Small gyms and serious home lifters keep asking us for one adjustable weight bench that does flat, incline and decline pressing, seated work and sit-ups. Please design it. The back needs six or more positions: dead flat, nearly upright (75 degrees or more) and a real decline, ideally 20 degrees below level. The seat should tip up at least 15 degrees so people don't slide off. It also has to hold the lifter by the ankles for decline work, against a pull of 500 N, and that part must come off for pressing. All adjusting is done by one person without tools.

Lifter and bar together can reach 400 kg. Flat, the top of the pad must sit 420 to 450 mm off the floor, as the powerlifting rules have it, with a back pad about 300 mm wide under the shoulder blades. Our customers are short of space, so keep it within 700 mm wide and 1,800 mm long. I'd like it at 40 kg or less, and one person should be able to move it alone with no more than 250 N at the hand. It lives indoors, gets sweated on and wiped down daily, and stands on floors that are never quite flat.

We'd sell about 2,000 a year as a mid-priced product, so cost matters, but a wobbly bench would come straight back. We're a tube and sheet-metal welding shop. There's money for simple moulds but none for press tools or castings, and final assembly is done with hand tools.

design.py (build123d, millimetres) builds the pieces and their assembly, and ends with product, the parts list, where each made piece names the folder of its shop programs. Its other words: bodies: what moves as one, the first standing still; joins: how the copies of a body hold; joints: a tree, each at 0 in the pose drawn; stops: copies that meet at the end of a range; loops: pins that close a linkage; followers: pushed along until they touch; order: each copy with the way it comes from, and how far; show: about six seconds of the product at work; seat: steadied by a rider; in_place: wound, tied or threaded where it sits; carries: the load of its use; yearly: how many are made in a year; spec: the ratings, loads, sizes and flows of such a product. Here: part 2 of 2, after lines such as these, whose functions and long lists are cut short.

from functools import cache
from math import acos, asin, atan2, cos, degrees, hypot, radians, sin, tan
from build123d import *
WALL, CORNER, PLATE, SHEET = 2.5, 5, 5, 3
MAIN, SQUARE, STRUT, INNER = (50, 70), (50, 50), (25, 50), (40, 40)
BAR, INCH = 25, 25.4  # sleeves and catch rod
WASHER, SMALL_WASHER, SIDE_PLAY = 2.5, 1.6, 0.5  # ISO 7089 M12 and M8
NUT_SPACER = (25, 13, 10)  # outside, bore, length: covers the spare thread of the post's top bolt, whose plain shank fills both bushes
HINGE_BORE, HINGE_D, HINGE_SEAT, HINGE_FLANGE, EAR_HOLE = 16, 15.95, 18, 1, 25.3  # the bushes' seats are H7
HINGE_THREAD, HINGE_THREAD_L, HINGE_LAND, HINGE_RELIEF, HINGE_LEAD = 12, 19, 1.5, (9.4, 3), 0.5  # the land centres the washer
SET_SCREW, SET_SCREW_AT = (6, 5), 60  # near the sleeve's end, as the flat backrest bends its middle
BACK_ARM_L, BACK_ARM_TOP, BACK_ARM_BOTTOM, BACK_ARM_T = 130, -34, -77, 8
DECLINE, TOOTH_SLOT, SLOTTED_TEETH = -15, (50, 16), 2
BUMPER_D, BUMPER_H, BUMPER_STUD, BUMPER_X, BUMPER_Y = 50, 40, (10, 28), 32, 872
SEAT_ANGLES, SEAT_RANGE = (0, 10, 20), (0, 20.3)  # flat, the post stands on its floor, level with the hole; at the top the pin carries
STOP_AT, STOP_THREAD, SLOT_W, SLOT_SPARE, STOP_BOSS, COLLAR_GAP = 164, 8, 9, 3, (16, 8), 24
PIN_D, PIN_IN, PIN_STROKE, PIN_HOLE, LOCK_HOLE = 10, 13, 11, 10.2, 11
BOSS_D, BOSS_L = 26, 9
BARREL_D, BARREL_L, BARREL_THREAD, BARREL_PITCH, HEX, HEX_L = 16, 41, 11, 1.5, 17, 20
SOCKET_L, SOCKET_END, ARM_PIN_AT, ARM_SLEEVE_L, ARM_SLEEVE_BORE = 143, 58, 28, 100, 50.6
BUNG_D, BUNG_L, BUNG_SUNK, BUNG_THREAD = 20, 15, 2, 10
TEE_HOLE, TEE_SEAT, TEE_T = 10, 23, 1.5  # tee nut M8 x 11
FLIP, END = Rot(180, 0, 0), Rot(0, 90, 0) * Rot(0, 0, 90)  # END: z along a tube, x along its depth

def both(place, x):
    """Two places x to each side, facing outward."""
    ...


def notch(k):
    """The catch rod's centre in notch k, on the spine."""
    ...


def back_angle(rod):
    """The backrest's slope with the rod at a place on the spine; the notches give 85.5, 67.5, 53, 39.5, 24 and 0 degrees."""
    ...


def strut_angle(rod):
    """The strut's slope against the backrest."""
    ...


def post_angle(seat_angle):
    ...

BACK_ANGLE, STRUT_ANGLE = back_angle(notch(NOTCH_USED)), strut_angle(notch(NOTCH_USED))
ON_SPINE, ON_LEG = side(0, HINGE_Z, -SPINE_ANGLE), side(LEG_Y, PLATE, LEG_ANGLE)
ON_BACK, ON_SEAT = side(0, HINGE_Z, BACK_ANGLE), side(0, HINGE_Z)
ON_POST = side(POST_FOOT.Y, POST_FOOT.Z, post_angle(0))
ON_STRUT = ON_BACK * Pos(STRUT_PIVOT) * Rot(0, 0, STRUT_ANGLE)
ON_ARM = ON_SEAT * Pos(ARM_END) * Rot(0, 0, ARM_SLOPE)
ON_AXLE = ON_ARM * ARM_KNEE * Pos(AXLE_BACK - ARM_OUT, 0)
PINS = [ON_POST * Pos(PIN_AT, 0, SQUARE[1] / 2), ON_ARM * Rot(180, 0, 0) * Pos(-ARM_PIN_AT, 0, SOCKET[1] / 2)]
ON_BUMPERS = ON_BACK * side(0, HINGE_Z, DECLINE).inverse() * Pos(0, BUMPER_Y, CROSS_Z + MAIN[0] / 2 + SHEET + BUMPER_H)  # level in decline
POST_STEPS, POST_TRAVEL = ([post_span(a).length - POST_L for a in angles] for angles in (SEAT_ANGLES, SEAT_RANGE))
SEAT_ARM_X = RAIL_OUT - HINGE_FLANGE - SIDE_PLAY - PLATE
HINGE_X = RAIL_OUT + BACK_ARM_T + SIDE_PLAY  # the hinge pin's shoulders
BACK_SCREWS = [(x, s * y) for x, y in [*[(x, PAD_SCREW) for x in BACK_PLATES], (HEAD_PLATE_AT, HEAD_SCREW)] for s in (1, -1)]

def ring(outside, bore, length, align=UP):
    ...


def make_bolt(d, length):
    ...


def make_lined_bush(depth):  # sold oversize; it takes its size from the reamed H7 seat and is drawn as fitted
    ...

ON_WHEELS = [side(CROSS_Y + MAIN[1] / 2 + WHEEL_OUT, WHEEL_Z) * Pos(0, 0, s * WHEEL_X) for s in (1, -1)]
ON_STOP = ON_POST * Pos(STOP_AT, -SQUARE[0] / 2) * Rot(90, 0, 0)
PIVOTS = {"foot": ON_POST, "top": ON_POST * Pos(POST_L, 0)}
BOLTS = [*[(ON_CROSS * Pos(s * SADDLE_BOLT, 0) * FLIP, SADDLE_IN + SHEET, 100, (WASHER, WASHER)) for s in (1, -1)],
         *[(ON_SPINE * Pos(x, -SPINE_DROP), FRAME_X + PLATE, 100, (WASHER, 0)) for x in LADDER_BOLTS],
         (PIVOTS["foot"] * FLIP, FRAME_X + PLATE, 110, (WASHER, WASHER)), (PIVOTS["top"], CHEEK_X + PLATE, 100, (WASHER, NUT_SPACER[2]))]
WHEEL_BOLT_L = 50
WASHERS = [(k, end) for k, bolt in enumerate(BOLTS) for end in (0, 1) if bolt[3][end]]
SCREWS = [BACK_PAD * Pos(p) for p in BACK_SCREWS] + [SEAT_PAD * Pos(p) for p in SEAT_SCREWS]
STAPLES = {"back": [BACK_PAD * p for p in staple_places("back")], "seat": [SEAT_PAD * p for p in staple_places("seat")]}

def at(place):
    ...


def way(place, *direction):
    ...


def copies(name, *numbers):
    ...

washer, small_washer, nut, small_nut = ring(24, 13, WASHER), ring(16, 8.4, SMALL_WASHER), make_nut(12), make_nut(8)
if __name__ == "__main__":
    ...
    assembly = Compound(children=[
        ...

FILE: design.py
        *[p * FLIP * make_lined_bush(PLATE) for p in both(ON_SEAT, SEAT_ARM_X)],  # Seat bush
        *[p * Pos(0, 0, x + under[0]) * make_bolt(12, length) for p, x, length, under in BOLTS[:5]],  # Frame bolt
        *[p * Pos(0, 0, x + under[0]) * make_bolt(12, length) for p, x, length, under in BOLTS[5:6]],  # Foot bolt

        *[p * Pos(0, 0, x + under[0]) * make_bolt(12, length) for p, x, length, under in BOLTS[6:]],  # Post bolt
        *[both(*BOLTS[k][:2])[end] * washer for k, end in WASHERS[:-1]],  # Washer
        both(*BOLTS[-1][:2])[1] * ring(*NUT_SPACER),  # Nut spacer-1
        *[p * FLIP * Pos(0, 0, x + under[1]) * nut for p, x, _, under in BOLTS],  # Lock nut
        *[p * washer for on in (ON_SPINE, ON_STRUT) for p in both(on, HINGE_X)],  # Hinge washer
        *[p * nut for on in (ON_SPINE, ON_STRUT) for p in both(on, HINGE_X + WASHER)],  # Hinge nut
    ])


def made(names, material, finish):
    return {n: {"folder": n.lower().replace(" ", "_"), "material": material, "finish": finish} for n in names}


def thread(male, d, pitch, *spans):
    return [{"male": male, "d": d, "pitch": pitch, "from": list(a), "to": list(b)} for a, b in spans]


def shanked(d, length, pitch):
    """An ISO 4014 bolt, whose plain shank is the journal."""
    return {"bought": f"hexagon bolt ISO 4014 M{d} x {length}, class 8.8, plain shank", "material": "bolt steel 23MnB4", "finish": "zinc steel",
            "threads": thread(True, d, pitch, ((0, 0, 2 * d + 6 - length), (0, 0, -length)))}


def put(names, direction=None, travel=60):
    step = {"put": [names] if isinstance(names, str) else names}
    return {**step, "from": list(direction), "travel": travel} if direction else step


def group(name, *steps):
    return {"group": name, "steps": list(steps)}


def sides(name, travel=40, first=1):
    """Two copies, the one from the right and the other from the left."""
    return [put(f"{name}-{first}", RIGHT, travel), put(f"{name}-{first + 1}", LEFT, travel)]


def washers(k, *ends):
    return [name for name, (bolt, end) in zip(WASHER_NAMES, WASHERS) if bolt == k and end in ends]


def bolted(k):
    """The steps that fit bolt k of BOLTS with its washers and lock nut."""
    head, tail = (way(BOLTS[k][0], 0, 0, s) for s in (1, -1))
    return [*[put(w, head, 20) for w in washers(k, 0)], put(BOLT_NAMES[k], head, BOLTS[k][2] + 10), *[put(w, tail, 30) for w in washers(k, 1)], put(f"Lock nut-{k + 1}", tail, 30)]


def fasteners(k):
    return [BOLT_NAMES[k], *washers(k, 0, 1), f"Lock nut-{k + 1}"]


def hinge(name, on, moves, place, **more):
    return {"name": name, "type": "hinge", "on": on, "moves": moves, "at": at(place), "axis": RIGHT, **more}


def slide(name, on, moves, place, axis, start, end, **more):
    return {"name": name, "type": "slide", "on": on, "moves": moves, "at": at(place), "axis": way(place, *axis), "range": [start, end], **more}


RIGHT, LEFT, ABOVE, BELOW, REAR = [1, 0, 0], [-1, 0, 0], [0, 0, 1], [0, 0, -1], [0, 1, 0]
BACK_UP, BACK_DOWN, POST_UP, POST_DOWN = way(ON_BACK, 0, 1, 0), way(ON_BACK, 0, -1, 0), way(ON_POST, 1, 0, 0), way(ON_POST, -1, 0, 0)
BOLT_NAMES = [*copies("Frame bolt", *range(1, 6)), "Foot bolt-1", "Post bolt-1"]
WASHER_NAMES = [*copies("Washer", *range(1, len(WASHERS))), "Nut spacer-1"]
AT_BACK, AT_SEAT = range(1, len(BACK_SCREWS) + 1), range(len(BACK_SCREWS) + 1, len(SCREWS) + 1)  # the numbers of the pads' screws
BACK_STAPLES = copies("Staple", *range(1, len(STAPLES["back"]) + 1))
SEAT_STAPLES = copies("Staple", *range(len(BACK_STAPLES) + 1, len(BACK_STAPLES) + len(STAPLES["seat"]) + 1))
BLACK, VINYL = "#303035 paint", "#202022 leather"
PULL_PIN, BUMPER = "pull pin M16x1.5, hardened pin 10, travel 11, spring 12 to 29 N, fluted knob 40", "rubber buffer 50 x 40, one stud M10 x 28, 70 Shore A, 2 kN"
WELDS = [  # MIG
    ("Spine-1", ["Leg-1", "Saddle-1"]), ("Leg-1", ["Front foot-1", "Post ear-1", "Post ear-2"]),
    ("Front bar-1", ["Front foot-1", "Post ear-1", "Post ear-2", "Bar end-1", "Bar end-2"]),
    *[(lug, ["Front bar-1", "Handle-1"]) for lug in copies("Handle lug", 1, 2)],
    *[(ear, ["Spine-1", "Leg-1", "Hinge sleeve-1"]) for ear in copies("Hinge ear", 1, 2)],
    ("Crossbar-1", ["Rear foot-1", "Rear foot-2", *copies("Wheel lug", 1, 2, 3, 4)]),
    *[(f"Rail-{n}", [f"Crush tube-{n}", f"Back arm-{n}", *copies("Pad plate", 1, 2, 3), "Head plate-1", "Bumper bar-1"]) for n in (1, 2)],
    ("Strut-1", ["Strut sleeve-1", "Catch rod-1"]), ("Seat tube-1", ["Seat arm-1", "Seat arm-2"]),
    *[(cheek, ["Seat tube-1", "Socket-1", "Pad plate-4"]) for cheek in copies("Cheek", 1, 2)],
    ("Outer post-1", ["Post floor-1", "Foot sleeve-1", "Boss-1", "Stop boss-1"]), ("Inner post-1", ["Top sleeve-1"]), ("Socket-1", ["Boss-2", "Socket end-1"]),
    ("Axle-1", ["Roller arm-1", "Axle bung-1", "Axle bung-2"])]
HANGING, FOLDED, UPRIGHT = -173, 0.6, 106  # the strut against the backrest, and the backrest where it leans on the flat seat's cushion
OVER_TOOTH = [(69, 2), (33, 40), (3, 42), (-22, 2), (0, 0)]  # the rod rides up a ramp, drops off the tip and settles in the next notch

CLIMB = [{"back": back_angle(rod) - BACK_ANGLE, "strut": strut_angle(rod) - STRUT_ANGLE} for rod in [notch(k) + step for k in (3, 2) for step in OVER_TOOTH]]

product = {
    "name": "Adjustable weight bench",
    "yearly": 2000,
    "pieces": {
        **made(["Spine", "Leg", "Front foot", "Front bar", "Bar end", "Post ear", "Handle", "Handle lug", "Saddle", "Crossbar", "Rear foot", "Wheel lug", "Rail", "Crush tube", "Pad plate",
                "Head plate", "Strut", "Seat arm", "Seat tube", "Cheek", "Socket", "Socket end", "Post floor", "Foot sleeve", "Axle"], "mild steel S235", BLACK),
        **made(["Frame tube"], "mild steel S235", "zinc steel"),
        **made(["Hinge ear", "Strut sleeve", "Catch rod", "Roller arm"], "structural steel S355", BLACK),
        **made(["Back arm"], "structural steel S700MC", BLACK),
        **made(["Ladder", "Inner post"], "structural steel S355", "chrome"),
        **made(["End disc", "Top sleeve"], "mild steel S235", "chrome"),
        **made(["Back board", "Seat board"], "plywood", "plywood"),
        **made(["Back foam", "Seat foam", "Nose foam", "Roller foam"], "foam", "grey foam"),
        **made(["Back cover", "Seat cover", "Nose cover", "Roller cover"], "leather", VINYL),  # vinyl leathercloth
        **made(["Liner"], "PA6", "#2a2a2e plastic"),
        "Hinge pin": {"folder": "hinge_pin", "material": "alloy steel 42CrMo4", "finish": "zinc steel",  # bar sold quenched and tempered
                      "threads": thread(True, HINGE_THREAD, 1.75, *[((0, 0, s * (HINGE_X + HINGE_THREAD_L)), (0, 0, s * (HINGE_X + HINGE_LAND + HINGE_RELIEF[1]))) for s in (1, -1)])},
        "Hinge sleeve": {"folder": "hinge_sleeve", "material": "structural steel S355", "finish": BLACK, "threads": thread(False, SET_SCREW[0], 1, ((BAR / 2, 0, SET_SCREW_AT), (HINGE_BORE / 2, 0, SET_SCREW_AT)))},
        "Bumper bar": {"folder": "bumper_bar", "material": "mild steel S235", "finish": BLACK,
                       "threads": thread(False, BUMPER_STUD[0], 1.5, *[((s * BUMPER_X, 0, 0), (s * BUMPER_X, 0, PLATE)) for s in (1, -1)])},
        "Outer post": {"folder": "outer_post", "material": "structural steel S355", "finish": BLACK,
                       "threads": thread(False, STOP_THREAD, 1.25, ((STOP_AT, -SQUARE[0] / 2, 0), (STOP_AT, WALL - SQUARE[0] / 2, 0)))},

        "Stop boss": {"folder": "stop_boss", "material": "mild steel S235", "finish": BLACK, "threads": thread(False, STOP_THREAD, 1.25, ((0, 0, STOP_BOSS[1]), (0, 0, 0)))},
        "Boss": {"folder": "boss", "material": "mild steel S235", "finish": BLACK, "threads": thread(False, BARREL_D, BARREL_PITCH, ((0, 0, 0), (0, 0, BOSS_L)))},
        "Axle bung": {"folder": "axle_bung", "material": "mild steel S235", "finish": BLACK, "threads": thread(False, BUNG_THREAD, 1.5, ((0, 0, 0), (0, 0, -BUNG_L)))},
        # Bolts are class 8.8; the lock nuts on the post's and wheels' pivots are set for side play.
        # Pad, disc, set and stop screws, pull pins and bumpers go in with thread locker, which is not listed
        "Frame bolt": {"bought": "ISO4017 M12x100"}, "Foot bolt": shanked(12, BOLTS[5][2], 1.75), "Post bolt": shanked(12, BOLTS[6][2], 1.75),
        "Washer": {"bought": "ISO7089 M12"}, "Lock nut": {"bought": "ISO7040 M12"},
        "Nut spacer": {"bought": "round spacer M12 x 10, bore 13, outside 25, steel", "material": "mild steel", "finish": "zinc steel", "grams": 28},
        "Hinge washer": {"bought": "ISO7089 M12"}, "Hinge nut": {"bought": "ISO7040 M12"}, "Set screw": {"bought": "ISO4026 M6x5"},
        "Pad screw": {"bought": "ISO4017 M8x20"}, "Short pad screw": {"bought": "ISO4017 M8x16"}, "Small washer": {"bought": "ISO7089 M8"},
        "Wheel bolt": shanked(8, WHEEL_BOLT_L, 1.25), "Wheel nut": {"bought": "ISO7040 M8"},
        "Disc screw": {"bought": "ISO7380 M10x20", "finish": "zinc steel"}, "Stop screw": {"bought": "ISO7380 M8x20"},
        "Barrel": {"bought": PULL_PIN, "material": "zinc steel", "finish": "zinc steel", "grams": 45, "threads": thread(True, BARREL_D, BARREL_PITCH, ((0, 0, 0), (0, 0, BARREL_THREAD)))},
        "Plunger": {"bought": PULL_PIN, "material": "hardened steel pin, blackened, with a PA6 knob", "finish": "#2a2a2e plastic", "grams": 40},
        "Bumper": {"bought": BUMPER, "material": "rubber", "finish": "black rubber", "grams": 85},
        "Bumper stud": {"bought": BUMPER, "material": "zinc steel", "finish": "zinc steel", "grams": 55, "threads": thread(True, BUMPER_STUD[0], 1.5, ((0, 0, 0), (0, 0, BUMPER_STUD[1])))},
        "Bush": {"bought": "flanged sintered bush 12 x 18 x 20, flange 24 x 3", "material": "sintered bronze SINT-A50, oil-soaked", "finish": "bronze", "grams": 23},
        **{name: {"bought": f"flanged composite bush 16 x 18 x {depth + HINGE_FLANGE}, flange 24", "material": "mild steel strip with sintered bronze and PTFE lining", "finish": "tin-plated steel", "grams": grams}
           for name, depth, grams in (("Hinge bush", BACK_ARM_T, 5), ("Seat bush", PLATE, 4))},
        "Tee nut": {"bought": "tee nut M8 x 11, four prongs, steel", "material": "mild steel", "finish": "zinc steel", "grams": 6.1,
                    "threads": thread(False, 8, 1.25, ((0, 0, TEE_T - 11), (0, 0, TEE_T)))},
        "Staple": {"bought": "staple 80/10, crown 12.8 x leg 10, upholstery", "material": "zinc steel", "finish": "zinc steel", "grams": 0.15},
        "Rail plug": {"bought": "tube end plug or cap, plug for tube 50 x 20 x 1-2.5", "material": "polyethylene", "finish": "black plastic", "grams": 7},
        "Arm plug": {"bought": "tube end plug or cap, plug for tube 50 x 50 x 1-2.5", "material": "polyethylene", "finish": "black plastic", "grams": 14},
        "Arm sleeve": {"bought": "ribbed telescope sleeve 100 long for tube 50 x 50 sliding in 60 x 60 x 2.5", "material": "polyethylene", "finish": "black plastic", "grams": 35},
        "Glide": {"bought": "ribbed glide plug with seam grooves for tube 40 x 40 sliding in 50 x 50", "material": "PA6", "finish": "black plastic", "grams": 12},
        "Wheel": {"bought": "polyurethane transport wheel 62 x 22, plain bore 8", "material": "polyurethane on a PA6 hub", "finish": "black plastic", "grams": 65},
    },
    "bodies": {
        "frame": ["Spine-1"],
        "back": [*[c for n in ("Rail", "Crush tube", "Back arm", "Hinge bush", "Bumper", "Bumper stud") for c in copies(n, 1, 2)], "Hinge pin-2", *copies("Hinge washer", 3, 4), *copies("Hinge nut", 3, 4),
                 *copies("Pad plate", 1, 2, 3), "Head plate-1", "Bumper bar-1", *copies("Rail plug", 1, 2, 3, 4), "Back board-1", "Back foam-1", "Back cover-1",
                 *BACK_STAPLES, *[c for n in ("Tee nut", "Pad screw", "Small washer") for c in copies(n, *AT_BACK)]],
        "strut": ["Strut-1", "Strut sleeve-1", "Catch rod-1", *copies("Hinge bush", 3, 4)],
        "seat": [*copies("Seat arm", 1, 2), "Seat tube-1", *copies("Cheek", 1, 2), "Socket-1", "Pad plate-4", "Seat board-1", "Seat foam-1", "Nose foam-1", "Seat cover-1", "Nose cover-1", *SEAT_STAPLES,
                 *copies("Tee nut", *AT_SEAT), *copies("Pad screw", *AT_SEAT[:2]), *copies("Short pad screw", 1, 2), *copies("Small washer", *AT_SEAT), *fasteners(6),
                 *copies("Seat bush", 1, 2), "Socket end-1", "Arm sleeve-1", "Boss-2", "Barrel-2"],
        "outer post": ["Outer post-1", "Post floor-1", "Foot sleeve-1", *copies("Bush", 1, 2), "Liner-1", "Stop boss-1", "Stop screw-1", "Boss-1", "Barrel-1"],
        "inner post": ["Inner post-1", "Top sleeve-1", *copies("Bush", 3, 4), "Glide-1"],
        "plunger": ["Plunger-1"],
        # The rollers can be turned on their axle against the foam's grip
        "leg hold": ["Roller arm-1", "Axle-1", *[c for n in ("Arm plug", "Axle bung", "Roller foam", "Roller cover", "End disc", "Disc screw") for c in copies(n, 1, 2)]],
        "arm plunger": ["Plunger-2"],
        "right wheel": ["Wheel-1"],
        "left wheel": ["Wheel-2"],
    },
    "joins": [
        *[[a, b, "weld"] for a, others in WELDS for b in others],
        *[[f"Bush-{2 * k + n}", f"{name.capitalize()} sleeve-1", "press"] for k, name in enumerate(PIVOTS) for n in (1, 2)],
        *[[f"{bush}-{n}", f"{arm}-{n}", "press"] for bush, arm in (("Hinge bush", "Back arm"), ("Seat bush", "Seat arm")) for n in (1, 2)],
        *[[bush, "Strut sleeve-1", "press"] for bush in copies("Hinge bush", 3, 4)],
        *[[f"Rail plug-{n}", f"Rail-{2 - n % 2}", "press"] for n in (1, 2, 3, 4)],
        *[[plug, "Roller arm-1", "press"] for plug in copies("Arm plug", 1, 2)], ["Glide-1", "Inner post-1", "press"], ["Arm sleeve-1", "Socket-1", "press"],
        *[[f"Tee nut-{n}", "Back board-1" if n in AT_BACK else "Seat board-1", "press"] for n in [*AT_BACK, *AT_SEAT]],  # held by their prongs
        ["Back foam-1", "Back board-1", "glue"], ["Seat foam-1", "Seat board-1", "glue"], ["Nose foam-1", "Seat board-1", "glue"], ["Nose cover-1", "Seat cover-1", "sew"],
    ],
    "joints": [
        # The ladder is open, so nothing but the seat's cushion ends the backrest's swing, well past the 94 degrees that clear the first tooth
        # The strut follows the teeth on the way up; on the way down a hand swings it clear
        hinge("back", "frame", "back", ON_BACK, range=[DECLINE - BACK_ANGLE, UPRIGHT - BACK_ANGLE], holds_by=["Catch rod-1", "Ladder-1"]),
        hinge("strut", "back", "strut", ON_STRUT, range=[HANGING - STRUT_ANGLE, FOLDED - STRUT_ANGLE]),
        hinge("seat", "frame", "seat", ON_SEAT, axis=LEFT, range=list(SEAT_RANGE), after={"pull pin": PIN_STROKE}, holds_by=["Plunger-1", "Inner post-1"]),
        hinge("post", "frame", "outer post", ON_POST, range=[post_angle(a) - post_angle(0) for a in SEAT_RANGE]),
        slide("telescope", "outer post", "inner post", ON_POST, (1, 0, 0), *POST_TRAVEL, after={"pull pin": PIN_STROKE}),
        slide("pull pin", "outer post", "plunger", PINS[0], (0, 0, 1), 0, PIN_STROKE),  # the other hand lifts the seat's weight off it; both pins also turn freely
        slide("arm pin", "seat", "arm plunger", PINS[1], (0, 0, 1), 0, PIN_STROKE),
        slide("leg hold", "seat", "leg hold", ON_ARM, (-1, 0, 0), 0, SOCKET_L + 10, comes_out=True, after={"arm pin": PIN_STROKE}, holds_by=["Plunger-2", "Roller arm-1"]),
        hinge("right wheel", "frame", "right wheel", ON_WHEELS[0]),
        hinge("left wheel", "frame", "left wheel", ON_WHEELS[1]),
    ],
    "loops": [{"between": ["inner post", "seat"], "at": at(PIVOTS["top"]), "axis": RIGHT}],
    "followers": [{"joint": "strut", "between": ["Catch rod-1", "Ladder-1", "Spine-1"], "toward": -1}],
    "stops": [
        {"joint": "back", "at": DECLINE - BACK_ANGLE, "between": ["Bumper-1", "Saddle-1"]},
        {"joint": "seat", "at": SEAT_RANGE[0], "between": ["Glide-1", "Post floor-1"]},
        {"joint": "seat", "at": SEAT_RANGE[1], "between": ["Inner post-1", "Stop screw-1"]},
        {"joint": "leg hold", "at": 0, "between": ["Arm plug-2", "Socket end-1"]},
    ],
    # Each weldment is coated before anything is pressed or screwed into it. The sewn covers are wrapped round foam and board.
    "order": [
        put("Leg-1"), put("Front foot-1", BELOW), put("Front bar-1", ABOVE), *sides("Bar end"), put("Spine-1", REAR), put("Saddle-1", REAR), *sides("Hinge ear"), *sides("Post ear"),
        put("Hinge sleeve-1", RIGHT, 150), *sides("Handle lug"), put("Handle-1", ABOVE),
        group("crossbar", put("Crossbar-1"), *sides("Rear foot"), put(copies("Wheel lug", 1, 2, 3, 4), REAR), put(copies("Frame tube", 1, 2), REAR, 80), put(copies("Wheel", 1, 2), REAR),
              put(copies("Wheel bolt", 1, 2), LEFT), put(copies("Small washer", len(SCREWS) + 1, len(SCREWS) + 2), RIGHT, 20), put(copies("Wheel nut", 1, 2), RIGHT, 20)),
        put("@crossbar", BELOW, 80), *bolted(0), *bolted(1), *sides("Ladder"), *bolted(2), *bolted(3), *bolted(4),
        group("inner post", put("Inner post-1"), put("Top sleeve-1", POST_UP), *sides("Bush", 30, 3), put("Liner-1", POST_DOWN, 200), put("Glide-1", POST_DOWN)),
        group("post", put("Outer post-1"), put("Post floor-1", POST_DOWN), put("Foot sleeve-1", POST_DOWN), put("Boss-1", RIGHT), put("Stop boss-1", way(ON_STOP, 0, 0, 1)), *sides("Bush", 30),
              put("@inner post", POST_UP, 200), put("Stop screw-1", way(ON_STOP, 0, 0, 1), 30), put(["Barrel-1", "Plunger-1"], RIGHT)),
        put("@post", way(ON_LEG, 0, 1, 0), 100), *bolted(5),
        group("seat pad", put("Seat board-1"), put(copies("Tee nut", *AT_SEAT), ABOVE), put("Seat foam-1", ABOVE), put("Nose foam-1", BELOW),
              {"put": ["Seat cover-1"], "in_place": "wound"}, {"put": ["Nose cover-1"], "in_place": "wound"},  # the two are sewn together first
              put(SEAT_STAPLES, BELOW)),
        group("seat", put("Socket-1"), put("Socket end-1", way(ON_ARM, 1, 0, 0)), put("Boss-2", LEFT), *sides("Cheek"), put("Seat tube-1", REAR), *sides("Seat arm"), put("Pad plate-4", ABOVE),
              put("Seat bush-1", LEFT, 20), put("Seat bush-2", RIGHT, 20), put("Arm sleeve-1", way(ON_ARM, -1, 0, 0), 120), put("@seat pad", ABOVE),
              put(copies("Small washer", *AT_SEAT), BELOW), put(copies("Pad screw", *AT_SEAT[:2]), BELOW, 30), put(copies("Short pad screw", 1, 2), BELOW, 80)),
        put("@seat", ABOVE, 200), *bolted(6),
        group("back pad", put("Back board-1"), put(copies("Tee nut", *AT_BACK), BACK_UP), put("Back foam-1", BACK_UP),
              {"put": ["Back cover-1"], "in_place": "wound"}, put(BACK_STAPLES, BACK_DOWN)),
        group("back", put("Pad plate-1"), put(copies("Rail", 1, 2), BACK_DOWN), put("Bumper bar-1", BACK_DOWN), put([*copies("Pad plate", 2, 3), "Head plate-1"], BACK_UP), *sides("Crush tube"), *sides("Back arm"),
              put("Hinge bush-1", LEFT, 20), put("Hinge bush-2", RIGHT, 20),
              put(copies("Rail plug", 1, 2), way(ON_BACK, 1, 0, 0), 25), put(copies("Rail plug", 3, 4), way(ON_BACK, -1, 0, 0), 25), put("@back pad", BACK_UP),
              put(copies("Small washer", *AT_BACK), BACK_DOWN, 10), put(copies("Pad screw", *AT_BACK), BACK_DOWN, 30),
              *[put([f"Bumper-{n}", f"Bumper stud-{n}"], way(ON_BUMPERS, 0, 0, -1)) for n in (1, 2)]),
        group("strut", put("Strut-1"), put("Strut sleeve-1", way(ON_STRUT, -1, 0, 0)), put("Catch rod-1", way(ON_STRUT, 1, 0, 0)), *sides("Hinge bush", 30, 3)),
        put("@strut", ABOVE, 100), put("@back", way(ON_BACK, 1, 1, 0), 200),
        put("Hinge pin-1", RIGHT, 230), *sides("Hinge washer"), put("Set screw-1", way(ON_SPINE, 1, 0, 0), 10), *sides("Hinge nut"),
        put("Hinge pin-2", RIGHT, 230), *sides("Hinge washer", 40, 3), *sides("Hinge nut", 40, 3),
        *[group(f"roller {n}", put(f"Roller foam-{n}"), {"put": [f"Roller cover-{n}"], "in_place": "tied"}) for n in (1, 2)],
        group("leg hold", put("Roller arm-1"), put("Axle-1", RIGHT, 300), *sides("Axle bung"), put("Arm plug-1", way(ON_AXLE, -1, 0, 0)), put("Arm plug-2", way(ON_ARM, 1, 0, 0)),
              put("@roller 1", RIGHT, 220), put("@roller 2", LEFT, 220), *sides("End disc"), *sides("Disc screw")),
        put("@leg hold", way(ON_ARM, -1, 0, 0), 160), put(["Barrel-2", "Plunger-2"], LEFT),
    ],
    "show": [
        {"move": {"back": CLIMB[0]["back"]}, "seconds": 0.35, "steady": True}, *[{"move": pose, "seconds": 0.35, "steady": True} for pose in CLIMB[1:]],
        *[{"move": {**CLIMB[-1], joint: to}, "seconds": seconds}
          for joint, to, seconds in (("pull pin", PIN_STROKE, 0.5), ("seat", SEAT_ANGLES[2], 1), ("seat", SEAT_ANGLES[1], 0.7), ("pull pin", 0, 0.4))],
    ],
    "carries": [{"on": ["Back cover-1", "Seat cover-1"], "newtons": 4450}],
    "spec": {"grams": 41500, "size": [1549, 673, None], "loads": [{"on": "Axle-1", "newtons": 600, "way": ABOVE, "at": at(ON_AXLE)}]},
}
